**Hand-over note: 100 mm milling machine vise**

I visited a dealer who supplies small toolrooms and training shops. His customers mill brackets and blocks one at a time, often at an angle, and complain that work lifts off its parallels as they tighten. He wants a machine vise in the 100 mm jaw class that can be turned to any angle on the table. He will take 3,000 a year.

What he asks for:

- Opening at least 90 mm; jaws at least 28 mm deep.
- At least 16 kN on the work with no more than 300 N at the handle. The moving jaw must not climb, even when work is gripped at the top edge.
- It stays tight with the handle taken off.
- Any angle through the full circle, read to 1 degree, and held against cutting forces up to 1 kN at the jaws.
- Headroom is short: jaw tops no more than 140 mm above the table. For tall work he will give up the angle setting if that brings them below 110 mm.
- No more than 20 kg, so that one person can lift it on.
- Flood coolant and chips all day. Coolant must run off, not stand in the vise.
- Jaw faces get dented; the user must be able to put that right in his own shop.

The machines have tables 250 mm deep, with a 16 mm T-slot down the middle. The slot takes M12 T-bolts, and its lips are 12 to 18 mm thick. Whatever fixes the vise to the table comes in the box.

Factory cost should stay under 120 euros, so that it can sell at about 300.

We are a general machine-accessory maker: turning, milling, drilling, grinding, broaching, a furnace for hardening steel, blackening and painting. Around us are iron, steel and aluminium foundries, a drop forge, sheet-metal and welding shops, platers, bar stockists, and dealers in bearings, seals, springs and fasteners.

---

**Keeping the jaw down**

The brief wants 16 kN on the work. I design for 19 kN, so that friction can be worse than I assume. The hard case is work gripped at the top of the jaws, 32 mm above the rails: 19 kN × 32 mm = 608 N m, tipping the moving jaw backwards.

An ordinary jaw, pushed by an upright post on the nut, has only a guide under the rails to stop this. Its front rises through whatever play the guide has, and that is the complaint. So I let the nut pull the jaw down as it pushes. A hook on the nut stands inside the hollow jaw, with a face leaning 35 degrees from upright, and presses on a half-ball seated in the jaw. With friction of 0.15 (8.5 degrees), the downward share is tan(35 − 8.5) = 0.50 of the push.

The screw gives 22 kN. Friction under the rails takes 1.5 kN, so 20.5 kN reaches the jaw, with 10.2 kN downwards. Friction on top of the rails takes another 1.5 kN and leaves 19 kN. About the jaw's rear edge, 57 mm behind the half-ball, the hook holds with 20.5 × 7 + 10.2 × 57 = 725 N m against the 608. A steeper face of 20 degrees would waste less in friction, but holds only about 395 N m against 660, and the jaw tips.

The half-ball is 16 mm across, of hardened 42CrMo4. Its flat carries 22.9 kN on 201 mm², or 114 MPa, and it tilts to follow work that is slightly out of parallel.

**Screw and handle**

A Tr20×4 thread has a lead angle of 4.05 degrees against a friction angle of 8.8, so it stays tight without the handle. A lead of 8 mm would halve the 25.5 turns of full travel, but at about 8 degrees it would barely hold. The thread is left-handed: turning clockwise then pushes the nut away from the handle.

The handle's ball is 154 mm from the screw axis, so 300 N gives 46 N m. The thread, with its friction, takes 9 mm × tan(12.9°) = 2.06 N mm per newton of thrust, hence the 22 kN. A plain thrust washer at 13 mm mean radius would add 0.15 × 13 = 1.95 N mm and leave about 10 kN on the work. I buy a 51203 thrust ball bearing instead.

The screw is 42CrMo4 bar, already toughened to 30 HRC, so it needs no quench that would bend it. At its 15 mm thread relief it carries 22 kN / 177 mm² = 125 MPa. The 46 N m of twist adds 69 MPa of shear, which makes 173 MPa combined, against a yield of about 700.

The axis is only 64 mm above the table, so a fixed crank would strike it whenever the screw lies along the table. The bar therefore hinges in a forked socket. Pointed straight out, it spins the screw; upright, it gives the final pull. The socket pushes onto a 14 mm hexagon and comes off. A bar left to fall pulls it outwards with up to 3.05 times the bar's weight, 3.05 × 2.8 = 8.6 N, and could slip it off. So a spring ball in the socket catches a groove round the hexagon. The groove's sides meet the ball at 45 degrees, and its 10 N spring lets go at 10 × tan(45°) = 10 N, before friction.

**Turning without adding height**

A separate turntable plate between base and vise, even 15 mm thick, would lift the jaw tops to 141 mm. So the body itself turns on the base: 30 mm of base, 64 mm of body and the jaws come to 126 mm. One central clamping bolt would be simplest, but the nut and screw run directly over the centre. I use a plain pivot there, and two M10 T-bolts in a ring slot of 71 mm radius.

At 5 kN per bolt, friction holds 2 × 5,000 × 0.15 × 0.071 = 107 N m. A 1 kN cut at the far corner of the fixed jaw's gripping face, 76 mm out, needs 76 N m. The base has a sloping band with a tick for every degree, 1.4 mm apart at its top edge, and figures stamped every 10 degrees, without which the user would have to count.

Two ears take the table bolts, 216 mm apart in the middle slot. At 200 mm, the room for a spanner would cut the ring slot's outer wall from 7 mm to 4. The body swings over the ears, so the nuts stand in sunk seats 8 mm above the table. With M12×40 bolts, the ends stand 28 mm high on 12 mm lips, under the body at 30 mm. On 18 mm lips they reach 22 mm and still fill the nut, whose top is at 21.3 mm.

Lifted off its base, the body has its own key seats, along and across, and the jaw tops are at 96 mm.

**Iron, steel and the price**

A steel billet for the body would be 318 × 164 × 64 mm and weigh 26 kg, more than the whole vise may. At 120 euros I can't pay for those chips. Three thousand a year pays for foundry patterns, so the body is a cored sand casting. Its rails are in the load path, so it is ductile iron, as are both jaws, the nut and the handle socket. The base sees only bolt and cutting loads, and grey iron would be cheaper. But grey iron breaks at 200 to 250 MPa, and an overtightened bolt can put about 320 on the slot wall, so the base is ductile iron too.

Our furnace hardens steel only. Separate hardened rail strips would add ground and screwed parts, so the rails are ground iron and left soft.

The fixed jaw is a separate block, so that the grinding wheel can run off both ends of the rails. A 10 mm cross key takes its 19 kN: 19,000 / (61 × 3.4) = 92 MPa on the body. Two M10 bolts from below take the tipping: 608 N m over 31 mm is 9.8 kN each.

The work is gripped between two C45 plates, 100 × 32 × 11 mm, hardened and ground, each held by two M6 screws. The forge supplies the handle bar. The pivot, collar, cross key and table keys come from C45 bar. Bearing, oiler, hinge pin, spring ball, screws, nuts, washers and T-bolts are bought.

Coolant leaves the body through side windows and the open front, runs along a tray, and drops through gaps in the tray's rim into a gutter along each side of the base. A notch through the base's rim empties each gutter, which would otherwise hold up to 4.5 mm. An 11 mm hole in the floor empties what lies below the windows.

**Putting it together**

The pivot is pressed into the base, and the T-bolts enter the ring slot through a hole in its underside. The bearing and nut go on the screw, and all three slide in at the open front of the body, hexagon first through the boss. The collar locks the screw with 0.1 mm end play. The moving jaw, with its plate on and the half-ball stuck in with grease, drops over the hook. A set screw in its rear wall is run in to touch the hook and backed off a quarter turn; it draws the jaw back on opening. The cross key and fixed jaw follow. Then the body goes onto the pivot, and washers, nuts and handle finish it. The handle's spring ball is screwed into its socket beforehand, with thread locker.

**Against the brief**

- Opening: met, 102 mm against 90. Jaw depth: met, 32 mm against 28.
- 16 kN at 300 N: 19 kN by calculation, to be tested. Even fully open, 28 mm of thread is engaged.
- Jaw not climbing: holds by calculation at the top edge, to be tested.
- Tight without the handle: met by the lead angle; vibration to be tested.
- Full circle: met. Read to 1 degree: met, with a tick for every degree and a figure every 10.
- Holding against 1 kN: 107 N m against 76, to be tested.
- Height: met, 126.1 mm against 140, and 96.1 mm against 110 without the base.
- Mass: estimated at 17.1 kg with the fixing kit, against 20, to be weighed.
- Table: met. The base is 212 mm across on 250, and suits the slot and its lips.
- Coolant: met for the body and the gutters. The body drains, and each gutter of the base runs out through its notch, which lies 0.5 mm below the gutter's floor. Not met for the ring slot: its entry hole leads into a hollow under the base that the table closes, so this hollow needs an outlet.
- Jaw faces: met, two screws per plate.
- Fixings in the box: met with the base, and without it when the body lies across the table. There 18 mm lip, 18.5 pad, 2.5 washer and 10.8 nut take 49.8 mm, too much for the base's 40 mm T-bolts, so two M12×60 ones for the body's side pads come too. With the body along the table, missed: the pads don't reach the slot, and the user needs his own clamps. Either clamps must go into the box, or the dealer must be asked whether he can do without them.
- Cost: not costed. Sand castings, unhardened rails and bought standard parts serve it; the base costs more in ductile iron than it would in grey. Castings, machining and bought parts have yet to be priced against the 120 euros.

Weak spots:

- The root of the hook is the tightest. I estimate 300 MPa, and 320 at its edges, at 300 N on the handle, against a yield of about 380, so a 400 N pull would yield its surface. The root must be thickened, and its fatigue under repeated clamping worked out, before release.
- The ring slot's walls are only 7 mm thick at their thinnest. The 5 kN per bolt takes 0.2 × 5,000 × 0.010 = 10 N m on the nut, and the instructions give that figure, but a careless user can exceed it. M10 nuts are often pulled to 50 N m, which is 25 kN, half of it on each wall. With an arm of 6 mm, and spread over 34 mm of wall, that bends it to 12,500 × 6 / (34 × 7² / 6) = 270 MPa, and the pull itself adds 53. Ductile iron yields at about 380, so the wall holds by calculation, to be tested. A 4 mm wall, with an arm of 4.5 mm, would see about 620 + 92 = 712 MPa, break, and let the vise swing under the cutter.
- Only an open spanner reaches the table nuts with the body over them.
- Nothing is sealed, and soft rails will wear. So chips all day aren't answered yet: the bearing and screw need a cover, and the rails' life has to be worked out.

I will not release the vise until the slot wall has been tested at 50 N m on the nuts, and the handle's catch with a falling bar; if either failed, someone could be hurt.

design.py (build123d, millimetres) builds the pieces and their assembly, and ends with product, the parts list, where each made piece names the folder of its shop programs. Part 1 of 2:

FILE: design.py
"""Lock-down milling vise, 100 mm, on a graduated swivel base."""
from functools import cache
from math import cos, radians, sin, tan

from build123d import *


STOCK = 3  # on the machined faces of the castings
DRAFT = 1.5
UP = (Align.CENTER, Align.CENTER, Align.MIN)
DOWN = (Align.CENTER, Align.CENTER, Align.MAX)

# Swivel base: origin under the pivot, ears along x
BASE_H, BASE_END_R, BASE_SIDE_R, BASE_FLANK, BASE_PARTING = 30, 122, 106, 32, 7.5
BASE_RIM_H, BASE_RIM_W, GUTTER_Z, EAR_H, RING_R = 13, 6, 8.5, 16, 92.3
NOTCH_L, NOTCH_W, NOTCH_Z = 21, 20, 8  # the gutters' outlets through the rim, a little below their floor
BAND_TOP_R, BAND_FOOT_Z, BAND_LAND, BAND_SLOPE = 82.5, 18.5, 1.5, 35
BAND_FOOT_R = BAND_TOP_R + (BASE_H - BAND_FOOT_Z) * tan(radians(BAND_SLOPE))
TICK_DEPTH, TICK_HALF_ANGLE = 0.15, 60
TICKS = [7.5, 4.5, 4.5, 4.5, 4.5, 6, 4.5, 4.5, 4.5, 4.5]  # lengths through ten degrees
FIGURE_W, FIGURE_H, FIGURE_LINE, FIGURE_DEPTH, FIGURE_PITCH, FIGURE_AT = 1.8, 3.5, 0.5, 0.3, 3, 10.5  # stamped below the long ticks
STROKES = {"a": (0, 1), "b": (1, 0.5), "c": (1, -0.5), "d": (0, -1), "e": (-1, -0.5), "f": (-1, 0.5), "g": (0, 0)}  # clockwise from the top, then the middle
FIGURES = ["abcdef", "bc", "abged", "abgcd", "fgbc", "afgcd", "afgedc", "abc", "abcdefg", "abcdfg"]
INDEX_ANGLE = -74  # of the index on the body, and of the scale's zero on the base
WELL_R, HUB_R, WELL_Z, WELL_DRAIN_X, WELL_DRAIN_D = 54, 18, 9, 37, 8  # the well drains into the keyway
SWIVEL_R, RING_NECK, RING_SLOT, RING_SLOT_H, RING_LIP = 71, 12, 20, 9, 8  # T-slot for M10 bolts with 18 x 7 square heads
RING_GROOVE = 0.3  # the neck runs this much below the slot's floor
FOOT_RELIEF_R, FOOT_RELIEF_H, FOOT_RIB = (62, 88), 7, 30  # lightening under the ring
ENTRY_ANGLE, ENTRY_D = 35, 26  # the bolts enter through the slot's floor, so its lips and walls are whole all round
ENTRY_H = BASE_H - RING_LIP - RING_SLOT_H + 0.5
MOUNT_X, MOUNT_SLOT, MOUNT_SEAT, MOUNT_SEAT_Z = 108, 14, 26, 8  # for M12 T-bolts, 216 apart; the seats are sunk so that the nuts stay under the body
MOUNT_SLOT_X = MOUNT_X - 3  # the slots run on past the bolts, so the washers bear beside the table's slot and hardly over it
SPANNER_X, SPANNER_W, SPANNER_R, SPANNER_Z = 93, 46, 13, 10  # room for an 18 mm open spanner down to the foot of each table nut; it lowers the ears' ends, and clears the band so that the ring slot's wall stays whole
KEYWAY_W, KEYWAY_H = 16, 4  # for keys in a 16 mm table slot
PIVOT_D, PIVOT_SHANK, PIVOT_H, PIVOT_SHANK_L, PIVOT_GRIP = 20, 16, 8, 20, 0.03
SWIVEL_POSE = -10

# Body: origin on its underside, at the pivot
# The rails are ground but not flame-hardened, as the shop hardens steel only
FRONT, REAR, BODY_W, BODY_H, FRONT_R, REAR_R = -108, 170, 100, 64, 2, 8
TRAY_OVER, TRAY_W, TRAY_R, TRAY_Z, RIM_H, RIM_W = 20, 145, 15, 11, 15, 8
DISC_R, DRAIN_W = 82, 70
PAD_ROOT, PAD_TIP, PAD_H = 60, 33, 20
PAD_SLOTS = {SWIVEL_R: 12.5, SWIVEL_R + 9: 14}  # width from each radius outward; the narrow root carries the nut and still passes M12
PAD_SEAT_D, PAD_SEAT_Z = 25, 18.5  # takes an M12 washer too
WASHER_D, WASHER_T = 22, 3  # under the swivel nuts: hardened, to bridge the slot
INDEX_R, INDEX_W, INDEX_VEE = 82.3, 13, 0.3  # the mark on the index flat
RAIL_GAP, LIP_Z, LEDGE_Z, GAP_CORNER = 39, 43.5, 54.5, 5.5
CHANNEL_W, SILL_Z, LIP_END, CHAMBER_Z = 60, 13, 115, 50.5
CHAMBER_X, CHAMBER_W, FLOOR_Z = -62, 84, 8
SUMP_DRAIN_X, SUMP_DRAIN_D = 129, 11  # empties the chamber beyond the base
WINDOW_X, WALL_X, WINDOW_Z = 92, 145, 35
SCREW_Z, BOSS_X, BOSS_R = 34, 137, 22
BOSS_BLEND = 5  # joins the boss to the undersides of the rails with a full wall
RECESS_D, THRUST_X, JOURNAL_D = 36, 153, 17  # thrust bearing 51203 floats in the recess and the journal centres it
COLLAR_X, COLLAR_SEAT_D = 169, 32
OILER_X, OILER_D, OILER_GRIP = 164, 6, 0.03
KEY_X, KEY_W, KEY_H, KEY_L, KEY_EDGE, KEY_GRIP = -90.5, 10, 8, 102, 0.6, 0.04  # the key is tight in the body
JAW_SLOT_W, JAW_SLOT_H = KEY_W + KEY_GRIP + 0.02, KEY_H / 2 + 0.5  # the fixed jaw slips over it, and seats on the rails alone
BOLT_X, BOLT_Y, BOLT_SEAT_Z = -77, 41, 10.5
# Without its base the body is keyed along and held by table clamps, or keyed across and held at its pads by the kit's two longer T-bolts
KEY_SEAT_X, KEY_SEAT_Y, KEY_SEAT_L, KEY_SEAT_R = (-113, 175), (-48, 48), 26, 3.5
KEYWAY_L = 2 * SWIVEL_R + KEY_SEAT_L  # the base's keyway ends at its keys, so the ears are solid under the washers
KEY_THREAD, KEY_DRILL = 14, 17  # depths for the M6 key screws

# Jaws: origin on the rails, at the front face
JAW_W, JAW_H, FIXED_L, MOVABLE_L, JAW_EDGE = 97, 29.5, 40, 95, 0.5
PLATE_T, PLATE_W, PLATE_H = 11, 100, 32
PLATE_LIFT = 0.1  # keeps the hard plates off the rails
PLATE_HOLE_Y, PLATE_HOLE_Z, PLATE_SEAT = 32, 16.5, 4.5
PLATE_THREAD, PLATE_DRILL, BOLT_THREAD, BOLT_DRILL = 13, 17, 19, 23.5  # depths
JAW_X = FRONT + FIXED_L + 2 * PLATE_T  # the movable jaw, shut
TONGUE_H, SLIDE_PLAY = 6, 0.1  # a tongue before the hollow and one behind it guide the jaw
HOLLOW_W, HOLLOW_END, HOLLOW_H = 40, 81, 20
POCKET_X, POCKET_L, POCKET_Y, POCKET_W = 47.5, 52, 33.5, 17  # lightening pockets
ADJUSTER_Z, ADJUSTER_L = 9, 25

# Wedge nut and segment: measured like the movable jaw
SEGMENT_D, SEGMENT_X, SEGMENT_Z, SEGMENT_PROUD = 16, 38, 7, 2.5
WEDGE, SEAT_TILT = 35, 28  # the hook leans from upright, and pulls down with half its push; the segment's seat opens down and back
NUT_FRONT, NUT_REAR, NOSE_D, NOSE_L = -43, 80, 32, 6  # the lips bear down at about x = -37, so the screw takes no side load
SHOULDER_W, BARREL_R, NECK_Z = 56, 17, -10
HOOK_W, HOOK_END, HOOK_H, SLOPE_TOP, THROAT_R = 34, 70, 16, 13.5, 6.5
NUT_THREAD_L, NUT_BORE = 36, 24
AXIS_Z = SCREW_Z - BODY_H
STROKE = 102

# Lead screw, Tr20x4 left-hand: places along the body's x
THREAD_D, LEAD, THREAD_ROOT, THREAD_FLANK, GROOVE_TIP = 20, 4, 15.5, 15, 1.45
NUT_MINOR, NUT_MAJOR = 16, 20.5
BEARING_OD, BEARING_H, BEARING_BALL, BEARING_BALLS = 35, 12, 7.144, 10
SCREW_TIP, FLANGE_D, THREAD_RELIEF, RELIEF_D, SEAT_L = -4, 28, 8, 15, 5  # the flange is the bearing's abutment
NUT_THREAD_X = JAW_X + NUT_REAR - NUT_THREAD_L
FLANGE_X, SEAT_X = JAW_X + NUT_REAR + STROKE, THRUST_X - BEARING_H
COLLAR_D, COLLAR_L, COLLAR_EDGE, COLLAR_PITCH, END_PLAY, RUN_PLAY = 30, 14, 0.8, 1, 0.1, 0.05  # threaded collar
LOCK_D, LOCK_L, LOCK_TIP_D, LOCK_TIP_L = 6, 6, 2.9, 1.4  # its set screw, whose brass tip spares the thread
STUB_X, STUB_D, HEX_X, SCREW_END, HEX_AF, HEX_PLAY, HEX_LEAD = 185, 15.8, 198, 217, 14, 0.1, 2  # takes a 14 mm socket

# Handle: the socket's origin is its mouth, the bar's its pin
HUB_D, HUB_L, FORK_D, FORK_X, FORK_H, FORK_TIP_R = 27, 9, 38, 15, 23, 10.5
MOUTH_D, PIN_X, PIN_D, PIN_L, FORK_GAP = 19, 32.5, 8, 36, 19
BAR_L, BALL_D, BAR_FOOT_D, BAR_NECK_D, BAR_LEAN = 154, 28, 16, 12, 2
PIN_GRIP, PIN_PLAY = 0.03, 0.1
EYE_R, EYE_W, EYE_H, EYE_T = 8, 18, 14, FORK_GAP - 0.2
FORK_FLOOR = PIN_X - 9.2  # the bar rests against its edge
CATCH_D, CATCH_L, CATCH_BALL, CATCH_X, CATCH_TURN = 4, 9, 2.5, 14, -60  # a ball plunger, square to a flat of the hexagon
CATCH_GROOVE_R, CATCH_GROOVE_X = 5.95, HEX_X - (MOUTH_D - STUB_D) / 2 + CATCH_X  # the groove it catches, on the screw

# Mounting kit, for 16 mm table slots
TABLE_KEY_L, TABLE_KEY_H, TABLE_KEY_R, TABLE_KEY_SEAT, TABLE_KEY_PLAY = 23, 9, 2, 4, 0.04
TABLE_BOLT_L = 40  # short enough for the body to swing over it on T-slot lips from 10 mm, and fills its nut on lips to 18.5
PAD_BOLT_L = 60  # for the pads of the body without its base
KIT_AT, KIT_TURN = (78, -114), -33


def slope_x(z, ahead=0):
    """Where the hook's slope lies at height z, or a plane that far ahead of it."""
    return SEGMENT_X + (SEGMENT_Z - z) * tan(radians(WEDGE)) - ahead / cos(radians(WEDGE))


def hook_front(low, high, ahead=0):
    """(x, z) down the nose and slope of the hook, or of a wall that far ahead of it."""
    nose = slope_x(SLOPE_TOP, ahead)
    return [(nose, high), (nose, SLOPE_TOP), (slope_x(low, ahead), low)]


def lozenge(side_r, end_r):
    with BuildSketch() as outline:
        x, y = side_r / sin(radians(BASE_FLANK)), side_r / cos(radians(BASE_FLANK))
        Polygon((x, 0), (0, y), (-x, 0), (0, -y), align=None)
        fillet(outline.vertices().group_by(Axis.X)[1], side_r)
        Circle(end_r, mode=Mode.INTERSECT)
        fillet(outline.vertices().filter_by(lambda v: abs(v.X) > 0.8 * end_r and abs(v.Y) > 1), 4)
    return outline.sketch


def at_height(builder, z):
    return builder.edges().filter_by(lambda e: abs(e.bounding_box().min.Z - z) + abs(e.bounding_box().max.Z - z) < 0.01)


def tapped(d, pitch, thread, drilled):
    """A blind tapped hole from the origin down, with its drill point."""
    core = round(d - pitch + 0.01, 1) / 2
    with BuildPart() as hole:
        with BuildSketch(Plane.XZ):
            Polygon((0, 0), (0, -drilled - core * tan(radians(20))), (core, -drilled), (core, -thread), (d / 2, -thread), (d / 2, 0), align=None)
        revolve()
    return hole.part


def thread_grooves(tip_d, mouth_d, start, turns):
    """Left-hand trapezoidal groove about z, one solid a turn."""
    half = GROOVE_TIP / 2 + abs(mouth_d - tip_d) / 2 * tan(radians(THREAD_FLANK))
    with BuildPart() as turn:
        with BuildSketch(Plane.XZ):
            Polygon((tip_d / 2, -GROOVE_TIP / 2), (mouth_d / 2, -half), (mouth_d / 2, half), (tip_d / 2, GROOVE_TIP / 2), align=None)
        sweep(path=Helix(LEAD, LEAD, tip_d / 2, lefthand=True, mode=Mode.PRIVATE), is_frenet=True)
    return [Pos(0, 0, start + LEAD * i) * turn.part for i in range(turns)]


@cache
def base_casting():
    with BuildPart() as base:
        with BuildSketch(Plane.XY.offset(BASE_PARTING)) as outline:
            add(lozenge(BASE_SIDE_R, BASE_END_R))
        extrude(amount=BASE_RIM_H - BASE_PARTING, taper=DRAFT)
        extrude(Plane.XY.offset(BASE_PARTING) * -outline.sketch_local.face(), BASE_PARTING + STOCK, taper=DRAFT)
        fillet(at_height(base, BASE_RIM_H), 2)
        with BuildSketch(Plane.XY.offset(BASE_RIM_H)):  # coolant gutter
            add(lozenge(BASE_SIDE_R - BASE_RIM_W, BASE_END_R - BASE_RIM_W))
        extrude(amount=GUTTER_Z - BASE_RIM_H, taper=25, mode=Mode.SUBTRACT)
        with BuildSketch(Plane.XY.offset(GUTTER_Z - 1)):  # ears
            add(lozenge(RING_R + 0.8, BASE_END_R - 0.6))
        extrude(amount=EAR_H - GUTTER_Z + 1, taper=2 * DRAFT)
        fillet(at_height(base, GUTTER_Z), 2)
        with BuildSketch(Plane.XZ):  # ring and hub round the well
            top = BASE_H + STOCK
            Polygon((0, EAR_H), (RING_R - 0.1, EAR_H), (RING_R - 0.4, BAND_FOOT_Z + STOCK), (BAND_TOP_R + 1, top), (0, top), align=None)
        revolve()
        with BuildSketch(Plane.XZ) as well:
            Polygon((HUB_R + 1, WELL_Z), (WELL_R - 1, WELL_Z), (WELL_R, top), (HUB_R, top), align=None)
            fillet(well.vertices().group_by(Axis.Y)[0], 4)
        revolve(mode=Mode.SUBTRACT)
        with BuildSketch(Plane.XY.offset(-STOCK)) as relief:
            Circle(FOOT_RELIEF_R[1])
            Circle(FOOT_RELIEF_R[0], mode=Mode.SUBTRACT)
            Rectangle(2 * BASE_END_R, FOOT_RIB, mode=Mode.SUBTRACT)
            fillet(relief.vertices(), 6)
        extrude(amount=STOCK + FOOT_RELIEF_H, taper=5, mode=Mode.SUBTRACT)
        fillet(at_height(base, FOOT_RELIEF_H), 3)
        with BuildSketch(Plane.XY.offset(BASE_RIM_H + 1)), PolarLocations(BASE_SIDE_R, 2, 90):  # outlets of the gutters
            Rectangle(NOTCH_L, NOTCH_W)
        extrude(amount=NOTCH_Z - BASE_RIM_H - 1, taper=2 * DRAFT, mode=Mode.SUBTRACT)
    return base.part


def ticks():
    """The degree marks of the band: vees down its slope."""
    down = Vector(sin(radians(BAND_SLOPE)), 0, -cos(radians(BAND_SLOPE)))
    across = Plane(Vector(BAND_TOP_R, 0, BASE_H) - down, x_dir=(0, -1, 0), z_dir=down)
    half = 2 * TICK_DEPTH * tan(radians(TICK_HALF_ANGLE))
    with BuildSketch(across) as vee:
        Polygon((0, TICK_DEPTH), (-half, -TICK_DEPTH), (half, -TICK_DEPTH), align=None)
    marks = [extrude(vee.sketch, 1 + length, dir=down, mode=Mode.PRIVATE) for length in TICKS]
    return [Rot(0, 0, INDEX_ANGLE + degree) * marks[degree % 10] for degree in range(360)]


def figures():
    """The numbers below every tenth mark, in straight strokes."""
    stamps, lean = [], radians(BAND_SLOPE)
    for strokes in FIGURES:
        with BuildSketch() as figure:
            for x, y in [STROKES[stroke] for stroke in strokes]:
                with Locations((x * FIGURE_W / 2, y * FIGURE_H / 2)):
                    Rectangle(FIGURE_LINE + (0 if x else FIGURE_W), FIGURE_LINE + (FIGURE_H / 2 if x else 0))
        stamps.append(extrude(figure.sketch, 1, dir=Vector(0, 0, 1), mode=Mode.PRIVATE))
    band = Plane((BAND_TOP_R + FIGURE_AT * sin(lean), 0, BASE_H - FIGURE_AT * cos(lean)), x_dir=(0, 1, 0), z_dir=(cos(lean), 0, sin(lean))).location
    return [Rot(0, 0, INDEX_ANGLE + degree) * band * Pos((i - (len(str(degree)) - 1) / 2) * FIGURE_PITCH, 0, -FIGURE_DEPTH) * stamps[int(digit)]
            for degree in range(0, 360, 10) for i, digit in enumerate(str(degree))]


def make_swivel_base():
    marks = ticks() + figures()
    with BuildPart() as base:
        add(base_casting())
        split(bisect_by=Plane.XY)
        with BuildSketch(Plane.XZ):  # turned top and band
            land = BAND_FOOT_Z - BAND_LAND
            Polygon((0, BASE_H), (BAND_TOP_R, BASE_H), (BAND_FOOT_R, BAND_FOOT_Z), (BAND_FOOT_R, land), (RING_R + 5, land), (RING_R + 5, 2 * BASE_H), (0, 2 * BASE_H), align=None)
        revolve(mode=Mode.SUBTRACT)
        Hole(PIVOT_SHANK / 2)
        with BuildSketch(Plane.XZ), Locations((SWIVEL_R, BASE_H - RING_LIP)):  # ring slot
            Rectangle(RING_SLOT, RING_SLOT_H, align=(Align.CENTER, Align.MAX))
            Rectangle(RING_NECK, 2 * (RING_SLOT_H + RING_GROOVE))
        revolve(mode=Mode.SUBTRACT)
        with PolarLocations(SWIVEL_R, 1, ENTRY_ANGLE):
            Cylinder(ENTRY_D / 2, ENTRY_H, align=UP, mode=Mode.SUBTRACT)
        for x, width, floor in ((MOUNT_SLOT_X, MOUNT_SLOT, 0), (MOUNT_X, MOUNT_SEAT, MOUNT_SEAT_Z)):
            with BuildSketch(Plane.XY.offset(floor)):
                with PolarLocations(x + 20, 2):
                    SlotCenterToCenter(40, width)
            extrude(amount=BASE_H, mode=Mode.SUBTRACT)
        with BuildSketch(Plane.XY.offset(SPANNER_Z)), PolarLocations(SPANNER_X, 2):  # room for the spanner
            RectangleRounded(BASE_END_R, SPANNER_W, SPANNER_R, align=(Align.MIN, Align.CENTER))
        extrude(amount=BASE_H, mode=Mode.SUBTRACT)
        with BuildSketch():
            RectangleRounded(KEYWAY_L, KEYWAY_W, KEY_SEAT_R)
        extrude(amount=KEYWAY_H, mode=Mode.SUBTRACT)
        with Locations((WELL_DRAIN_X, 0)):
            Hole(WELL_DRAIN_D / 2)
        with PolarLocations(SWIVEL_R, 2):  # M6 for the table keys
            Cylinder(3, BASE_H - RING_LIP, align=UP, mode=Mode.SUBTRACT)
        add(marks, mode=Mode.SUBTRACT)
    return base.part


def make_pivot():
    with BuildPart() as pivot:
        Cylinder((PIVOT_D - RUN_PLAY) / 2, PIVOT_H, align=UP)
        Cylinder((PIVOT_SHANK + PIVOT_GRIP) / 2, PIVOT_SHANK_L, align=DOWN)
        chamfer(at_height(pivot, PIVOT_H) + at_height(pivot, -PIVOT_SHANK_L), 1)
    return pivot.part


@cache
def body_form():
    """The outside of the body as cast."""
    middle, length = (FRONT + REAR) / 2, REAR - FRONT
    with BuildPart() as pad:  # under a swivel nut
        with BuildSketch(Plane.XY.offset(TRAY_Z - 1)) as plan:
            Polygon((-PAD_ROOT / 2, BODY_W / 2 - 3), (PAD_ROOT / 2, BODY_W / 2 - 3), (PAD_TIP / 2, DISC_R), (-PAD_TIP / 2, DISC_R), align=None)
            Circle(DISC_R - 0.3, mode=Mode.INTERSECT)
            fillet(plan.vertices().group_by(Axis.Y)[-1], 2.5)
        extrude(amount=PAD_H - TRAY_Z + 1, taper=2 * DRAFT)
        fillet(at_height(pad, PAD_H), 1)
    with BuildPart() as body:
        with BuildSketch(Plane.XY.offset(-STOCK)), Locations((middle, 0)):
            RectangleRounded(length + 2 * TRAY_OVER, TRAY_W, TRAY_R)
        extrude(amount=STOCK + RIM_H, taper=DRAFT)
        fillet(at_height(body, RIM_H), 2.5)
        with BuildSketch(Plane.XY.offset(RIM_H)), Locations((middle, 0)):  # coolant tray
            RectangleRounded(length + 2 * (TRAY_OVER - RIM_W), TRAY_W - 2 * RIM_W, TRAY_R - RIM_W)
        extrude(amount=TRAY_Z - RIM_H, taper=30, mode=Mode.SUBTRACT)
        with BuildSketch(Plane.XZ):  # drains through the rim
            Polygon((-DRAIN_W / 2, TRAY_Z), (DRAIN_W / 2, TRAY_Z), (DRAIN_W / 2 + 5, RIM_H + 1), (-DRAIN_W / 2 - 5, RIM_H + 1), align=None)
        extrude(amount=TRAY_W, both=True, mode=Mode.SUBTRACT)
        with BuildSketch(Plane.XY.offset(-STOCK)):
            Circle(DISC_R + 0.3)
        extrude(amount=STOCK + TRAY_Z, taper=DRAFT)
        with BuildSketch(Plane.XY.offset(BODY_H + STOCK)) as plan:
            with Locations((middle, 0)):
                Rectangle(length, BODY_W)
            fillet(plan.vertices().group_by(Axis.X)[0], FRONT_R)
            fillet(plan.vertices().group_by(Axis.X)[-1], REAR_R)
        extrude(amount=TRAY_Z - BODY_H - STOCK, taper=-1)
        fillet(at_height(body, TRAY_Z).filter_by(lambda e: abs(e.center().Y) < BODY_W / 2 + 2 and FRONT - 2 < e.center().X < REAR + 2), 2)
        with PolarLocations(0, 2):
            add(pad.part)
        with BuildSketch(Plane.XY.offset(-STOCK)), PolarLocations(INDEX_R - 1, 1, INDEX_ANGLE):  # pad for the index
            Rectangle(6, INDEX_W)
        extrude(amount=STOCK + TRAY_Z, taper=DRAFT)
    return body.part

@cache
def body_hollow():
    """The cored channel, chamber, windows and bearing recess."""
    gap, top, roof = RAIL_GAP / 2 - STOCK, BODY_H + STOCK, LIP_Z - STOCK
    with BuildPart() as chamber:
        with Locations(((CHAMBER_X + WALL_X) / 2, 0, FLOOR_Z)):
            Box(WALL_X - CHAMBER_X, CHAMBER_W, CHAMBER_Z - FLOOR_Z, align=UP)
        fillet(chamber.edges(), 3)
        with BuildSketch(Plane.XZ):  # lips that hold the nut down
            Polygon((FRONT, roof), (LIP_END - 3, roof), (LIP_END + 6, CHAMBER_Z), (FRONT, CHAMBER_Z), align=None)
        extrude(amount=CHANNEL_W / 2, both=True, mode=Mode.SUBTRACT)
        fillet(at_height(chamber, CHAMBER_Z).filter_by(Axis.X).filter_by(lambda e: abs(e.center().Y) < CHANNEL_W / 2 + 1), 3)
    with BuildPart() as hollow:
        with BuildSketch(Plane.YZ.offset(FRONT - 5)) as channel:
            with Locations((0, SILL_Z)):
                Rectangle(CHANNEL_W, roof - SILL_Z, align=(Align.CENTER, Align.MIN))
            fillet(channel.vertices().group_by(Axis.Y)[0], 3)
        extrude(amount=CHAMBER_X - FRONT + 15)
        add(chamber.part)
        with BuildSketch(Plane.XZ) as window:
            Polygon((WINDOW_X - 1, SILL_Z), (WALL_X, SILL_Z), (WALL_X, WINDOW_Z), (WINDOW_X, WINDOW_Z), align=None)
            fillet(window.vertices(), 2)
        extrude(amount=BODY_W / 2 + 5, both=True)
        with BuildSketch(Plane.YZ.offset(BOSS_X)) as boss:  # boss of the screw
            with Locations((0, SCREW_Z)):
                Circle(BOSS_R)
                Rectangle(2 * BOSS_R, SCREW_Z, align=(Align.CENTER, Align.MAX))
            with Locations((0, CHAMBER_Z)):
                Rectangle(CHANNEL_W, BOSS_R, align=(Align.CENTER, Align.MIN))
            fillet(boss.vertices().filter_by(lambda v: abs(v.X) < BOSS_R and v.Y > SCREW_Z), BOSS_BLEND)
        extrude(amount=REAR, mode=Mode.SUBTRACT)
        with BuildSketch(Plane.YZ.offset(BOSS_X)), Locations((0, SCREW_Z)):
            Circle(RECESS_D / 2 - STOCK)
        extrude(amount=THRUST_X - STOCK - BOSS_X, taper=DRAFT)
        with Locations((BOSS_X, 0, SCREW_Z)):  # between the rails
            Box(BOSS_X - FRONT + 5, 2 * gap, top - SCREW_Z, align=(Align.MAX, Align.CENTER, Align.MIN))
        with BuildSketch(Plane.YZ.offset(BOSS_X)) as saddle:
            with Locations((0, SCREW_Z)):
                Rectangle(2 * gap, top - SCREW_Z, align=(Align.CENTER, Align.MIN))
                Circle(BOSS_R, mode=Mode.SUBTRACT)
            fillet(saddle.vertices().group_by(Axis.Y)[0], 2)
        extrude(amount=REAR - BOSS_X + 5)
    return hollow.part

def make_body():
    key_hole = tapped(6, 1, KEY_THREAD, KEY_DRILL)
    with BuildPart() as body:
        add(body_form())
        add(body_hollow(), mode=Mode.SUBTRACT)
        Box(4 * REAR, 2 * TRAY_W, BODY_H, align=UP, mode=Mode.INTERSECT)
        with BuildSketch(Plane.XY.offset(LIP_Z)), Locations((BOSS_X - 0.5, 0)):  # inner faces of the rails
            RectangleRounded(2 * REAR, RAIL_GAP, GAP_CORNER, align=(Align.MAX, Align.CENTER))
        extrude(amount=BODY_H, mode=Mode.SUBTRACT)
        with Locations((0, 0, LEDGE_Z)):
            for side in (1, -1):
                with Locations((REAR, side * (RAIL_GAP / 2 - 2), 0)):
                    Box(REAR, 4, BODY_H, align=UP, mode=Mode.SUBTRACT)
        with Locations((LIP_END + 6, 0, LIP_Z)):  # undersides of the lips
            Box(2 * REAR, CHANNEL_W, STOCK + 1, align=(Align.MAX, Align.CENTER, Align.MAX), mode=Mode.SUBTRACT)
        with Locations((KEY_X, 0, BODY_H)):
            Box(KEY_W, TRAY_W, KEY_H, mode=Mode.SUBTRACT)
        with Locations((0, SWIVEL_R, PAD_SEAT_Z), (0, -SWIVEL_R, PAD_SEAT_Z)):  # seats and slots of the swivel bolts
            Cylinder(PAD_SEAT_D / 2, STOCK, align=UP, mode=Mode.SUBTRACT)
        with BuildSketch():
            for root, width in PAD_SLOTS.items():
                with PolarLocations(root + 10, 2, 90):
                    SlotCenterToCenter(20, width)
        extrude(amount=PAD_H, mode=Mode.SUBTRACT)
        with BuildSketch(Plane(Rot(0, 0, INDEX_ANGLE))):  # index flat and its mark
            with Locations((INDEX_R, 0)):
                Rectangle(5, 40, align=(Align.MIN, Align.CENTER))
                RegularPolygon(INDEX_VEE, 4)
        extrude(amount=PAD_H, mode=Mode.SUBTRACT)
        Cylinder(PIVOT_D / 2, SILL_Z, align=UP, mode=Mode.SUBTRACT)
        with Locations((SUMP_DRAIN_X, 0)):
            Cylinder(SUMP_DRAIN_D / 2, SILL_Z, align=UP, mode=Mode.SUBTRACT)
        seats = [Pos(x, 0) for x in KEY_SEAT_X] + [Location((0, y), 90) for y in KEY_SEAT_Y]
        with Locations(*seats), Locations(Rot(180, 0, 0)):
            add(key_hole, mode=Mode.SUBTRACT)
        with BuildSketch(), Locations(*seats):
            RectangleRounded(KEY_SEAT_L, KEYWAY_W, KEY_SEAT_R)
        extrude(amount=KEYWAY_H, mode=Mode.SUBTRACT)
        with Locations(*[Location((BOLT_X, y, 0), (180, 0, 0)) for y in (BOLT_Y, -BOLT_Y)]):
            CounterBoreHole(5.5, 8.75, BOLT_SEAT_Z)
        with Locations(Plane.YZ.offset(BOSS_X - 1)), Locations((0, SCREW_Z)):
            Cylinder(RECESS_D / 2, THRUST_X - BOSS_X + 1, align=UP, mode=Mode.SUBTRACT)
            Cylinder(JOURNAL_D / 2, REAR, align=UP, mode=Mode.SUBTRACT)
        with Locations(Plane.YZ.offset(COLLAR_X)), Locations((0, SCREW_Z)):
            Cylinder(COLLAR_SEAT_D / 2, 5, align=UP, mode=Mode.SUBTRACT)
        with Locations((OILER_X, 0, SCREW_Z)):
            Cylinder(OILER_D / 2, BODY_H, align=UP, mode=Mode.SUBTRACT)
    return body.part


def make_cross_key():
    with BuildPart() as key:
        Box(KEY_W + KEY_GRIP, KEY_L, KEY_H)
        chamfer(key.edges().filter_by(Axis.Y), KEY_EDGE)
    return key.part


def jaw_block(length):
    with BuildPart() as block:
        Box(length, JAW_W, JAW_H, align=(Align.MIN, Align.CENTER, Align.MIN))
        chamfer(at_height(block, JAW_H) + block.edges().filter_by(Axis.Z), JAW_EDGE)
    return block.part


def plate_holes(length):
    """On both end faces of a jaw, with z out of the face."""
    return [Location((x, y, PLATE_HOLE_Z), (0, turn, 0)) for x, turn in ((0, -90), (length, 90)) for y in (PLATE_HOLE_Y, -PLATE_HOLE_Y)]


def make_fixed_jaw():
    block, plate_hole, bolt_hole = jaw_block(FIXED_L), tapped(6, 1, PLATE_THREAD, FIXED_L / 2), tapped(10, 1.5, BOLT_THREAD, BOLT_DRILL)
    with BuildPart() as jaw:
        add(block)
        with Locations((KEY_X - FRONT, 0, 0)):
            Box(JAW_SLOT_W, PLATE_W, JAW_SLOT_H, align=UP, mode=Mode.SUBTRACT)
        with Locations(*plate_holes(FIXED_L)):
            add(plate_hole, mode=Mode.SUBTRACT)
        with Locations(*[Location((BOLT_X - FRONT, y, 0), (180, 0, 0)) for y in (BOLT_Y, -BOLT_Y)]):
            add(bolt_hole, mode=Mode.SUBTRACT)
    return jaw.part


def make_jaw_plate():
    """Its back lies on z = 0, the rails on y = 0."""
    with BuildPart() as plate:
        with Locations((0, PLATE_LIFT)):
            Box(PLATE_W, PLATE_H, PLATE_T, align=(Align.CENTER, Align.MIN, Align.MIN))
        with Locations((PLATE_HOLE_Y, PLATE_HOLE_Z, PLATE_T), (-PLATE_HOLE_Y, PLATE_HOLE_Z, PLATE_T)):
            CounterBoreHole(3.3, 5.5, PLATE_T - PLATE_SEAT)
    return plate.part


def jaw_hollow():
    """The cored room for the hook, with its sloping front wall."""
    low = -TONGUE_H - STOCK
    with BuildPart() as hollow:
        with BuildSketch(Plane.XZ):
            Polygon(*hook_front(0, HOLLOW_H, SEGMENT_PROUD), (slope_x(0, SEGMENT_PROUD), low), (HOLLOW_END + 1, low), (HOLLOW_END, HOLLOW_H), align=None)
        extrude(amount=HOLLOW_W / 2, both=True)
        fillet(hollow.edges() - at_height(hollow, low), 3)
    return hollow.part


def jaw_pockets():
    with BuildPart() as pockets:
        with BuildSketch(Plane.XY.offset(-STOCK)), Locations((POCKET_X, POCKET_Y), (POCKET_X, -POCKET_Y)):
            RectangleRounded(POCKET_L, POCKET_W, 5)
        extrude(amount=STOCK + HOLLOW_H, taper=2)
        fillet(at_height(pockets, HOLLOW_H), 3)
    return pockets.part


def make_movable_jaw():
    block, rooms, plate_hole = jaw_block(MOVABLE_L), [jaw_hollow(), jaw_pockets()], tapped(6, 1, PLATE_THREAD, PLATE_DRILL)
    with BuildPart() as jaw:
        add(block)
        Box(MOVABLE_L, RAIL_GAP - SLIDE_PLAY, TONGUE_H, align=(Align.MIN, Align.CENTER, Align.MAX))
        add(rooms, mode=Mode.SUBTRACT)
        with Locations(Location((SEGMENT_X, 0, SEGMENT_Z), (0, 90 + SEAT_TILT, 0))):  # seat of the segment
            Sphere(SEGMENT_D / 2, mode=Mode.SUBTRACT)
            Cylinder(SEGMENT_D / 2, SEGMENT_D, align=UP, mode=Mode.SUBTRACT)
        with Locations(*plate_holes(MOVABLE_L)):
            add(plate_hole, mode=Mode.SUBTRACT)
        with Locations(Location((MOVABLE_L, 0, ADJUSTER_Z), (0, 90, 0))):  # M8
            Hole(4, MOVABLE_L - HOOK_END)
    return jaw.part


def make_segment():
    with BuildPart() as segment:
        Sphere(SEGMENT_D / 2)
        split(bisect_by=Plane.XY)
    return segment.part


def nut_casting():
    """About the screw's axis, which is the parting line."""
    lip, length = LIP_Z - SCREW_Z, NUT_REAR + STOCK - NUT_FRONT
    with BuildPart() as nut:
        with BuildSketch(Plane.XY), Locations((NUT_FRONT, 0)):
            RectangleRounded(length, SHOULDER_W, 3, align=(Align.MIN, Align.CENTER))
        extrude(amount=lip + STOCK, taper=DRAFT)
        with BuildSketch(Plane.XY.offset(lip + STOCK)), Locations((NUT_FRONT + 0.4, 0)):
            RectangleRounded(length - 0.8, RAIL_GAP + 2 * STOCK, 3, align=(Align.MIN, Align.CENTER))
        extrude(amount=NECK_Z - AXIS_Z - lip, taper=DRAFT)
        with BuildSketch(Plane.XY.offset(NECK_Z - AXIS_Z + STOCK)), Locations((slope_x(SLOPE_TOP) - STOCK, 0)):
            RectangleRounded(HOOK_END - slope_x(SLOPE_TOP) + 2 * STOCK, HOOK_W + 2 * STOCK, 3, align=(Align.MIN, Align.CENTER))
        extrude(amount=HOOK_H - NECK_Z, taper=DRAFT)
        with BuildSketch(Plane.XY), Locations((NUT_FRONT, 0)):
            RectangleRounded(length, SHOULDER_W, 3, align=(Align.MIN, Align.CENTER))
        with BuildSketch(Plane.XY.offset(-BARREL_R)), Locations((NUT_FRONT + 1, 0)):
            RectangleRounded(length - 2, BARREL_R, 3, align=(Align.MIN, Align.CENTER))
        loft()
        for z, width in ((lip + STOCK, RAIL_GAP), (NECK_Z - AXIS_Z + STOCK, HOOK_W)):
            fillet(at_height(nut, z).filter_by(Axis.X).filter_by(lambda e: abs(e.center().Y) < width / 2 + STOCK + 0.1), 2)
    return nut.part


def make_wedge_nut():
    casting, lip = nut_casting(), LIP_Z - SCREW_Z - SLIDE_PLAY
    along = Location((0, 0, 0), (0, 90, 0))
    grooves = [along * groove for groove in thread_grooves(NUT_MAJOR, NUT_MINOR - 0.5, NUT_REAR - NUT_THREAD_L - LEAD, NUT_THREAD_L // LEAD + 2)]
    with BuildPart() as nut:
        add(casting)
        split(bisect_by=Plane.XY.offset(lip), keep=Keep.BOTTOM)
        with Locations((NUT_FRONT + 0.5, 0, lip)):  # neck between the rails
            Box(NUT_REAR - NUT_FRONT, RAIL_GAP - 2 * SLIDE_PLAY, NECK_Z - AXIS_Z - lip, align=(Align.MIN, Align.CENTER, Align.MIN))
        with BuildSketch(Plane.XZ) as hook:
            with Locations((0, -AXIS_Z)):
                Polygon(*hook_front(NECK_Z, HOOK_H), (0, NECK_Z), (0, NECK_Z - 1), (HOOK_END, NECK_Z - 1), (HOOK_END, HOOK_H), align=None)
            fillet(hook.vertices().group_by(Axis.Y)[1].sort_by(Axis.X)[-1], THROAT_R)
        extrude(amount=HOOK_W / 2, both=True)
        split(bisect_by=Plane.YZ.offset(NUT_REAR), keep=Keep.BOTTOM)
        with BuildSketch(Plane.YZ.offset(NUT_REAR)):  # turned nose
            Circle(SHOULDER_W)
            Circle(NOSE_D / 2, mode=Mode.SUBTRACT)
        extrude(amount=-NOSE_L, mode=Mode.SUBTRACT)
        with BuildSketch():
            step = NUT_REAR - NUT_THREAD_L
            Polygon((NUT_FRONT, 0), (NUT_REAR, 0), (NUT_REAR, NUT_MINOR / 2 + 1), (NUT_REAR - 1, NUT_MINOR / 2), (step, NUT_MINOR / 2),
                    (step - (NUT_BORE - NUT_MINOR) / 2 * tan(radians(20)), NUT_BORE / 2), (NUT_FRONT, NUT_BORE / 2), align=None)
        revolve(axis=Axis.X, mode=Mode.SUBTRACT)
        for groove in grooves:
            add(groove, mode=Mode.SUBTRACT)
    return nut.part


def screw_profile():
    """(radius, place) from the tip to the drive end."""
    relief, journal, groove = FLANGE_X - THREAD_RELIEF, (JOURNAL_D - RUN_PLAY) / 2, STUB_D / 2 - CATCH_GROOVE_R
    return [(RELIEF_D / 2, SCREW_TIP), (THREAD_D / 2, SCREW_TIP + 2.5), (THREAD_D / 2, relief), (RELIEF_D / 2, relief), (RELIEF_D / 2, FLANGE_X),
            (FLANGE_D / 2, FLANGE_X), (FLANGE_D / 2, SEAT_X), (JOURNAL_D / 2, SEAT_X), (JOURNAL_D / 2, SEAT_X + SEAT_L), (journal, SEAT_X + SEAT_L), (journal, COLLAR_X - 1),
            (JOURNAL_D / 2, COLLAR_X - 1), (JOURNAL_D / 2, STUB_X - 0.6), (STUB_D / 2, STUB_X),
            (STUB_D / 2, CATCH_GROOVE_X - groove), (CATCH_GROOVE_R, CATCH_GROOVE_X), (STUB_D / 2, CATCH_GROOVE_X + groove), (STUB_D / 2, SCREW_END - HEX_LEAD), (STUB_D / 2 - HEX_LEAD, SCREW_END)]


def make_lead_screw():
    start = NUT_THREAD_X - LEAD / 2  # between the turns of the nut
    grooves = thread_grooves(THREAD_ROOT, THREAD_D + 0.5, start - LEAD, (FLANGE_X - THREAD_RELIEF - SCREW_TIP) // LEAD + 2)
    with BuildPart() as screw:
        with BuildSketch(Plane.XZ):
            Polygon((0, SCREW_TIP), *screw_profile(), (0, SCREW_END), align=None)
        revolve()
        with BuildSketch(Plane.XY.offset(HEX_X)):
            Circle(JOURNAL_D)
            RegularPolygon((HEX_AF - HEX_PLAY) / 2, 6, major_radius=False, rotation=90, mode=Mode.SUBTRACT)
        extrude(amount=SCREW_END - HEX_X, mode=Mode.SUBTRACT)
        for groove in grooves:
            add(groove, mode=Mode.SUBTRACT)
    return screw.part


def make_collar():
    with BuildPart() as collar:
        Cylinder(COLLAR_D / 2, COLLAR_L, align=UP)
        chamfer(collar.edges().filter_by(GeomType.CIRCLE), COLLAR_EDGE)
        Hole(JOURNAL_D / 2)  # M17x1
        with Locations(Location((0, 0, COLLAR_L / 2), (90, 0, 0))):  # M6
            Cylinder(LOCK_D / 2, COLLAR_D, align=UP, mode=Mode.SUBTRACT)
    return collar.part


def socket_casting():
    with BuildPart() as socket:
        with BuildSketch():
            Polygon((-STOCK, 0), (1 - STOCK, HUB_D / 2), (HUB_L, HUB_D / 2), (FORK_X, FORK_D / 2), (2 * PIN_X, FORK_D / 2), (2 * PIN_X, 0), align=None)
        revolve(axis=Axis.X)
        with BuildSketch(Plane.XZ):
            Polygon((-2 * STOCK, -HUB_D / 2 - 1), (HUB_L, -HUB_D / 2 - 1), (FORK_X, -FORK_H / 2), (PIN_X, -FORK_TIP_R), (PIN_X, FORK_TIP_R), (FORK_X, FORK_H / 2), (HUB_L, HUB_D / 2 + 1), (-2 * STOCK, HUB_D / 2 + 1), align=None)
            with Locations((PIN_X, 0)):
                Circle(FORK_TIP_R)
        extrude(amount=FORK_D, both=True, mode=Mode.INTERSECT)
    return socket.part


def make_handle_socket():
    casting = socket_casting()
    with BuildPart() as socket:
        add(casting)
        split(bisect_by=Plane.YZ)
        with Locations((FORK_FLOOR, 0, 0)):
            Box(PIN_X, FORK_GAP, FORK_D, align=(Align.MIN, Align.CENTER, Align.CENTER), mode=Mode.SUBTRACT)
        with Locations(Plane.YZ):  # leads the hexagon in
            Cone(MOUTH_D / 2, 0, MOUTH_D / 2, align=UP, mode=Mode.SUBTRACT)
        with BuildSketch(Plane.YZ):
            RegularPolygon((HEX_AF + HEX_PLAY) / 2, 6, major_radius=False)
        extrude(amount=PIN_X, mode=Mode.SUBTRACT)
        with Locations(Location((PIN_X, 0, 0), (90, 0, 0))):
            Hole((PIN_D - PIN_GRIP) / 2)
        with Locations(Location((CATCH_X, 0, 0), (CATCH_TURN, 0, 0))):  # M4
            Cylinder(CATCH_D / 2, FORK_D, align=UP, mode=Mode.SUBTRACT)
    return socket.part


def bar_forging():
    """Parted on y = 0."""
    with BuildPart() as bar:
        with BuildSketch(Plane.XZ) as eye:
            Polygon((-EYE_R, 0), (EYE_R, 0), (EYE_W / 2, EYE_H), (-EYE_W / 2, EYE_H), align=None)
            Circle(EYE_R)
            fillet(eye.vertices().group_by(Axis.Y)[-1], 2)
        extrude(amount=EYE_T / 2 + 0.9, taper=5)
        fillet(bar.edges().group_by(Axis.Y)[0], 1.5)
        mirror(about=Plane.XZ)
        with BuildSketch(mode=Mode.PRIVATE) as shank:
            Polygon((0, EYE_R), (BAR_FOOT_D / 2 - 0.5, EYE_R), (BAR_FOOT_D / 2, EYE_H + 2), (BAR_NECK_D / 2, BAR_L), (0, BAR_L), align=None)
            with Locations((0, BAR_L)):
                Circle(BALL_D / 2)
            split(bisect_by=Plane.YZ)
            fillet(shank.vertices().filter_by(lambda v: v.X > 0 and v.Y > BAR_L / 2).sort_by(Axis.Y)[0], 3)
        revolve(Plane.XZ * shank.sketch)
    return bar.part


def make_handle_bar():
    forging = bar_forging()
    with BuildPart() as bar:
        add(forging)
        with Locations((0, EYE_T, 0), (0, -EYE_T, 0)):
            Box(2 * EYE_W, EYE_T, 4 * EYE_H, mode=Mode.SUBTRACT)
        with Locations(Rot(90, 0, 0)):
            Hole((PIN_D + PIN_PLAY) / 2)
    return bar.part


def make_table_key():
    with BuildPart() as key:
        with BuildSketch():
            RectangleRounded(TABLE_KEY_L, KEYWAY_W - TABLE_KEY_PLAY, TABLE_KEY_R)
        extrude(amount=TABLE_KEY_H)
        with Locations((0, 0, TABLE_KEY_H)):
            CounterBoreHole(3.3, 5.5, TABLE_KEY_SEAT)
    return key.part


# Bought parts
def bearing_washer(bore):
    with BuildPart() as washer:
        Cylinder(BEARING_OD / 2, (BEARING_H - 0.55 * BEARING_BALL) / 2, align=UP)
        Hole(bore / 2)
        fillet(at_height(washer, 0), 0.6)
        with Locations((0, 0, BEARING_H / 2 + 0.02 * BEARING_BALL - 0.02)):
            Torus((JOURNAL_D + BEARING_OD) / 4, 0.52 * BEARING_BALL, mode=Mode.SUBTRACT)
    return washer.part


def make_bearing_balls():
    track = (JOURNAL_D + BEARING_OD) / 4
    with BuildPart() as balls:
        Cylinder(track + 0.58 * BEARING_BALL, 0.35 * BEARING_BALL)
        Hole(track - 0.58 * BEARING_BALL)
        with PolarLocations(track, BEARING_BALLS):
            Sphere(BEARING_BALL / 2)
    return balls.part


def make_oiler():
    with BuildPart() as oiler:
        Cylinder((OILER_D + OILER_GRIP) / 2, 6, align=DOWN)
        Cylinder(OILER_D / 2 + 0.5, 1.2, align=UP)
        chamfer(at_height(oiler, 1.2), 0.4)
        with Locations((0, 0, 1.2)):
            Hole(1.5, 1)
        with Locations((0, 0, -0.7)):
            Sphere(1.8)
    return oiler.part


def cap_screw(d, length, head, key):
    with BuildPart() as screw:
        Cylinder(head / 2, d, align=UP)
        Cylinder(d / 2, length, align=DOWN)
        chamfer(at_height(screw, d) + at_height(screw, -length), 0.6)
        with BuildSketch(Plane.XY.offset(d)):
            RegularPolygon(key / 2, 6, major_radius=False)
        extrude(amount=-0.55 * d, mode=Mode.SUBTRACT)
    return screw.part


def set_screw(d, length, socket):
    with BuildPart() as screw:
        Cylinder(d / 2, length, align=DOWN)
        chamfer(at_height(screw, -length), 0.6)
        with BuildSketch():
            RegularPolygon(d / 4, 6, major_radius=False)
        extrude(amount=-socket, mode=Mode.SUBTRACT)
    return screw.part


def make_collar_screw():
    blank = set_screw(LOCK_D, LOCK_L - LOCK_TIP_L, 2)
    with BuildPart() as screw:
        with Locations((0, 0, LOCK_L)):
            add(blank)
        Cylinder(LOCK_TIP_D / 2, 2 * LOCK_TIP_L, align=UP, mode=Mode.SUBTRACT)
    return screw.part

def make_collar_screw_tip():
    with BuildPart() as tip:
        Cylinder(LOCK_TIP_D / 2, 2 * LOCK_TIP_L, align=UP)
        chamfer(at_height(tip, 0), 0.2)
    return tip.part


def make_catch():
    """A ball plunger from its tip, drawn with the ball pressed in, as when it slides over the hexagon."""
    with BuildPart() as catch:
        with Locations((0, 0, 0.2)):
            Cylinder(CATCH_D / 2, CATCH_L - 0.2, align=UP)
        chamfer(at_height(catch, 0.2), 0.4)
        with Locations((0, 0, CATCH_BALL / 2)):
            Sphere(CATCH_BALL / 2)
        with Locations((0, 0, CATCH_L)):
            Box(2 * CATCH_D, 0.6, 1.6, mode=Mode.SUBTRACT)
    return catch.part


def t_bolt(d, length, head, long, flats, high):
    with BuildPart() as bolt:
        Cylinder(head / 2, high, align=UP)
        chamfer(at_height(bolt, high), 2, 5)
        Box(long, flats, high, align=UP, mode=Mode.INTERSECT)
        Cylinder(d / 2, length, align=DOWN)
        chamfer(at_height(bolt, -length), 1)
    return bolt.part


def hex_nut(d, flats, high):
    with BuildPart() as nut:
        Cylinder(flats * 0.6, high, align=UP)
        chamfer(nut.edges().filter_by(GeomType.CIRCLE), flats * 0.1)
        with BuildSketch():
            RegularPolygon(flats / 2, 6, major_radius=False)
        extrude(amount=high, mode=Mode.INTERSECT)
        Hole(d / 2)
    return nut.part


def washer(bore, outside, thick):
    with BuildPart() as ring:
        Cylinder(outside / 2, thick, align=UP)
        Hole(bore / 2)
    return ring.part


def make_key_screw():
    with BuildPart() as screw:
        Cylinder(5, 3.9, align=UP)
        fillet(at_height(screw, 3.9), 0.8)
        Cylinder(3, 12, align=DOWN)
        chamfer(at_height(screw, -12), 0.6)
        with Locations((0, 0, 3.9)):
            Box(10, 1.6, 3.2, mode=Mode.SUBTRACT)
    return screw.part


def make_hinge_pin():
    with BuildPart() as pin:
        Cylinder(PIN_D / 2, PIN_L, align=UP)
        chamfer(pin.edges().filter_by(GeomType.CIRCLE), 0.8)
    return pin.part


if __name__ == "__main__":
    RAIL, AXIS = BASE_H + BODY_H, BASE_H + SCREW_Z
    SOCKET_X = HEX_X - (MOUTH_D - STUB_D) / 2
    on_axis = lambda x, way=1: Location((x, 0, AXIS), (0, 90 * way, 0))
    fixed_plate = Plane((FRONT + FIXED_L, 0, RAIL), x_dir=(0, 1, 0), z_dir=(1, 0, 0)).location
    moving_plate = Plane((JAW_X, 0, RAIL), x_dir=(0, -1, 0), z_dir=(-1, 0, 0)).location
    lock = Location((COLLAR_X + END_PLAY + COLLAR_L / 2, -JOURNAL_D / 2, AXIS), (90, 0, 0))
    kit = lambda x, y: Location(KIT_AT, (0, 0, KIT_TURN)) * Pos(x, y)
    lying = lambda z, tilt: Location((0, 0, z), (tilt - 90, 0, 0))
    sides = (-1, 1)
    plate, plate_screw, jaw_bolt = make_jaw_plate(), cap_screw(6, 16, 10, 5), cap_screw(10, 70, 16, 8)
    swivel_bolt, swivel_washer, swivel_nut = t_bolt(10, 40, 25, 18, 18, 7), washer(10.5, WASHER_D, WASHER_T), hex_nut(10, 16, 8.4)
    table_bolt, table_washer, table_nut = t_bolt(12, TABLE_BOLT_L, 30, 31, 22, 9), washer(13, 24, 2.5), hex_nut(12, 18, 10.8)
    table_key, key_screw, pad_bolt = make_table_key(), make_key_screw(), t_bolt(12, PAD_BOLT_L, 30, 31, 22, 9)

    assembly = Compound(children=[
        Rot(0, 0, SWIVEL_POSE) * make_swivel_base(),  # Swivel base-1
        Pos(0, 0, BASE_H) * make_pivot(),  # Pivot-1
        Pos(0, 0, BASE_H) * make_body(),  # Body-1
        *[Location((0, s * SWIVEL_R, BASE_H - RING_LIP), (180, 0, 0)) * swivel_bolt for s in sides],  # Swivel bolt
        *[Pos(0, s * SWIVEL_R, BASE_H + PAD_SEAT_Z) * swivel_washer for s in sides],  # Swivel washer
        *[Pos(0, s * SWIVEL_R, BASE_H + PAD_SEAT_Z + WASHER_T) * swivel_nut for s in sides],  # Swivel nut
        Pos(OILER_X, 0, AXIS + BOSS_R) * make_oiler(),  # Oiler-1
        Pos(KEY_X, 0, RAIL) * make_cross_key(),  # Cross key-1
        Pos(FRONT, 0, RAIL) * make_fixed_jaw(),  # Fixed jaw-1
        *[Location((BOLT_X, s * BOLT_Y, BASE_H + BOLT_SEAT_Z), (180, 0, 0)) * jaw_bolt for s in sides],  # Jaw bolt
        *[place * plate for place in (fixed_plate, moving_plate)],  # Jaw plate
        *[place * Pos(s * PLATE_HOLE_Y, PLATE_HOLE_Z, PLATE_SEAT) * plate_screw for place in (fixed_plate, moving_plate) for s in sides],  # Plate screw
        Pos(JAW_X, 0, RAIL) * make_movable_jaw(),  # Movable jaw-1
        Location((JAW_X + SEGMENT_X, 0, RAIL + SEGMENT_Z), (0, -90 - WEDGE, 0)) * make_segment(),  # Segment-1
        Location((JAW_X + HOOK_END + ADJUSTER_L, 0, RAIL + ADJUSTER_Z), (0, 90, 0)) * set_screw(8, ADJUSTER_L, 4),  # Adjusting screw-1
        Pos(JAW_X, 0, AXIS) * make_wedge_nut(),  # Wedge nut-1
        on_axis(0) * make_lead_screw(),  # Lead screw-1
        on_axis(THRUST_X, -1) * bearing_washer(JOURNAL_D + 2),  # Bearing housing washer-1
        on_axis(THRUST_X - BEARING_H / 2) * make_bearing_balls(),  # Bearing balls-1
        on_axis(SEAT_X) * bearing_washer(JOURNAL_D),  # Bearing shaft washer-1
        on_axis(COLLAR_X + END_PLAY) * make_collar(),  # Collar-1
        lock * make_collar_screw(),  # Collar screw-1
        lock * make_collar_screw_tip(),  # Collar screw tip-1
        Pos(SOCKET_X, 0, AXIS) * make_handle_socket(),  # Handle socket-1
        Location((SOCKET_X + PIN_X, PIN_L / 2, AXIS), (90, 0, 0)) * make_hinge_pin(),  # Hinge pin-1
        Location((SOCKET_X + CATCH_X, 0, AXIS), (CATCH_TURN, 0, 0)) * Pos(0, 0, HEX_AF / 2) * make_catch(),  # Catch-1
        Location((SOCKET_X + PIN_X, 0, AXIS), (0, -BAR_LEAN, 0)) * make_handle_bar(),  # Handle bar-1
        *[kit(x, y) * lying(10.93, 7.25) * table_bolt for x, y in ((0, 0), (25, -11))],  # Table bolt
        *[kit(x, y) * lying(10.98, 4.83) * pad_bolt for x, y in ((-30, -40), (-55, -51))],  # Pad bolt
        *[kit(x, -69) * table_washer for x in (0, 26)],  # Table washer
        *[kit(x, 0) * table_key for x in (53, 77)],  # Table key
        *[kit(x, -33) * table_nut for x in (53, 77)],  # Table nut
        *[kit(x, -73) * Pos(0, 0, 12) * key_screw for x in (53, 75)],  # Key screw
    ])

    made = lambda folder, material, finish, **more: {"folder": folder, "material": material, "finish": finish, **more}
    black = lambda name: {"bought": name, "finish": "blackened steel"}
    thread = lambda male, d, pitch, a, b: {"male": male, "d": d, "pitch": pitch, "from": a, "to": b}
    t_head = lambda standard, d, pitch, length: {**black(f"T-slot bolt {standard} M{d}x{length}, class 8.8"), "material": "steel", "threads": [thread(True, d, pitch, [0, 0, -4], [0, 0, -length])]}
    bearing = lambda grams: {"bought": "thrust ball bearing 51203, 17 x 35 x 12", "material": "bearing steel 100Cr6", "finish": "ground steel", "grams": grams}
    lock_screw = f"set screw with brass tip M{LOCK_D} x {LOCK_L}, socket 3"
    nuts = {"near nut": -SWIVEL_R, "far nut": SWIVEL_R}
    slack = {name: 90 for name in nuts}
    loose_kit = [f"{name}-{i}" for name in ("Table bolt", "Pad bolt", "Table washer", "Table key", "Table nut", "Key screw") for i in (1, 2)]
    turns, bar_swing = 360 * STROKE / LEAD, 180 + 2 * BAR_LEAN
    pin_at = [SOCKET_X + PIN_X, 0, AXIS]
    product = {
        "name": "Lock-down milling vise, 100 mm, on a swivel base",
        "yearly": 3000,
        "pieces": {
            "Swivel base": made("swivel_base", "ductile iron", "#1478b8 paint"),  # band, top and underside are masked and stay bright
            "Pivot": made("pivot", "steel C45", "ground steel"),
            "Body": made("body", "ductile iron", "#1478b8 paint"),  # grade 80-55-06 like all the ductile iron; the rails and other machined faces stay bright
            "Cross key": made("cross_key", "steel C45", "ground steel"),
            "Fixed jaw": made("fixed_jaw", "ductile iron", "ground steel"),
            "Movable jaw": made("movable_jaw", "ductile iron", "ground steel"),
            "Jaw plate": made("jaw_plate", "steel C45", "ground steel"),
            "Segment": made("segment", "alloy steel 42CrMo4", "ground steel"),
            "Wedge nut": made("wedge_nut", "ductile iron", "ductile iron"),
            "Lead screw": made("lead_screw", "alloy steel 42CrMo4", "blackened steel", threads=[thread(True, JOURNAL_D, COLLAR_PITCH, [0, 0, COLLAR_X - 1], [0, 0, STUB_X])]),  # bar toughened to 30 HRC
            "Collar": made("collar", "steel C45", "blackened steel", threads=[thread(False, JOURNAL_D, COLLAR_PITCH, [0, 0, 0], [0, 0, COLLAR_L])]),
            "Handle socket": made("handle_socket", "ductile iron", "#2b2b2b paint"),
            "Handle bar": made("handle_bar", "steel C45", "#2b2b2b paint"),
            "Table key": made("table_key", "steel C45", "blackened steel"),
            "Swivel bolt": t_head("JIS B 1166", 10, 1.5, 40),
            "Swivel washer": {**black(f"hardened clamping washer 10.5 x {WASHER_D} x {WASHER_T}, 45 HRC"), "material": "steel"},
            "Swivel nut": {"bought": "ISO4032 M10", "finish": "zinc steel"},
            "Oiler": {"bought": "press-in ball oiler JB/T 7940.4, 6 x 6", "material": "brass", "finish": "brass", "grams": 1},
            "Jaw bolt": black("ISO4762 M10x70"),
            "Plate screw": black("ISO4762 M6x16"),
            "Adjusting screw": {**black(f"set screw ISO 4026 M8x{ADJUSTER_L} with nylon locking patch, DIN 267-28"), "material": "steel, 45H",
                                "threads": [thread(True, 8, 1.25, [0, 0, 0], [0, 0, -ADJUSTER_L])]},
            "Collar screw": {**black(lock_screw), "material": "steel, 45H", "grams": 0.6, "threads": [thread(True, LOCK_D, 1, [0, 0, LOCK_TIP_L], [0, 0, LOCK_L])]},
            "Collar screw tip": {"bought": lock_screw, "material": "brass", "finish": "brass", "grams": 0.2},
            "Bearing housing washer": bearing(17),
            "Bearing balls": bearing(18),
            "Bearing shaft washer": bearing(18),
            "Hinge pin": {"bought": f"ISO2338 {PIN_D}x{PIN_L}", "finish": "ground steel"},
            "Catch": {**black(f"ball plunger M{CATCH_D} x {CATCH_L}, ball {CATCH_BALL}, strong spring of at least 10 N"), "material": "steel",
                      "threads": [thread(True, CATCH_D, 0.7, [0, 0, 0.6], [0, 0, CATCH_L])]},
            "Table bolt": t_head("GB/T 37", 12, 1.75, TABLE_BOLT_L),
            "Pad bolt": t_head("GB/T 37", 12, 1.75, PAD_BOLT_L),
            "Table washer": black("ISO7089 M12"),
            "Table nut": black("ISO4032 M12"),
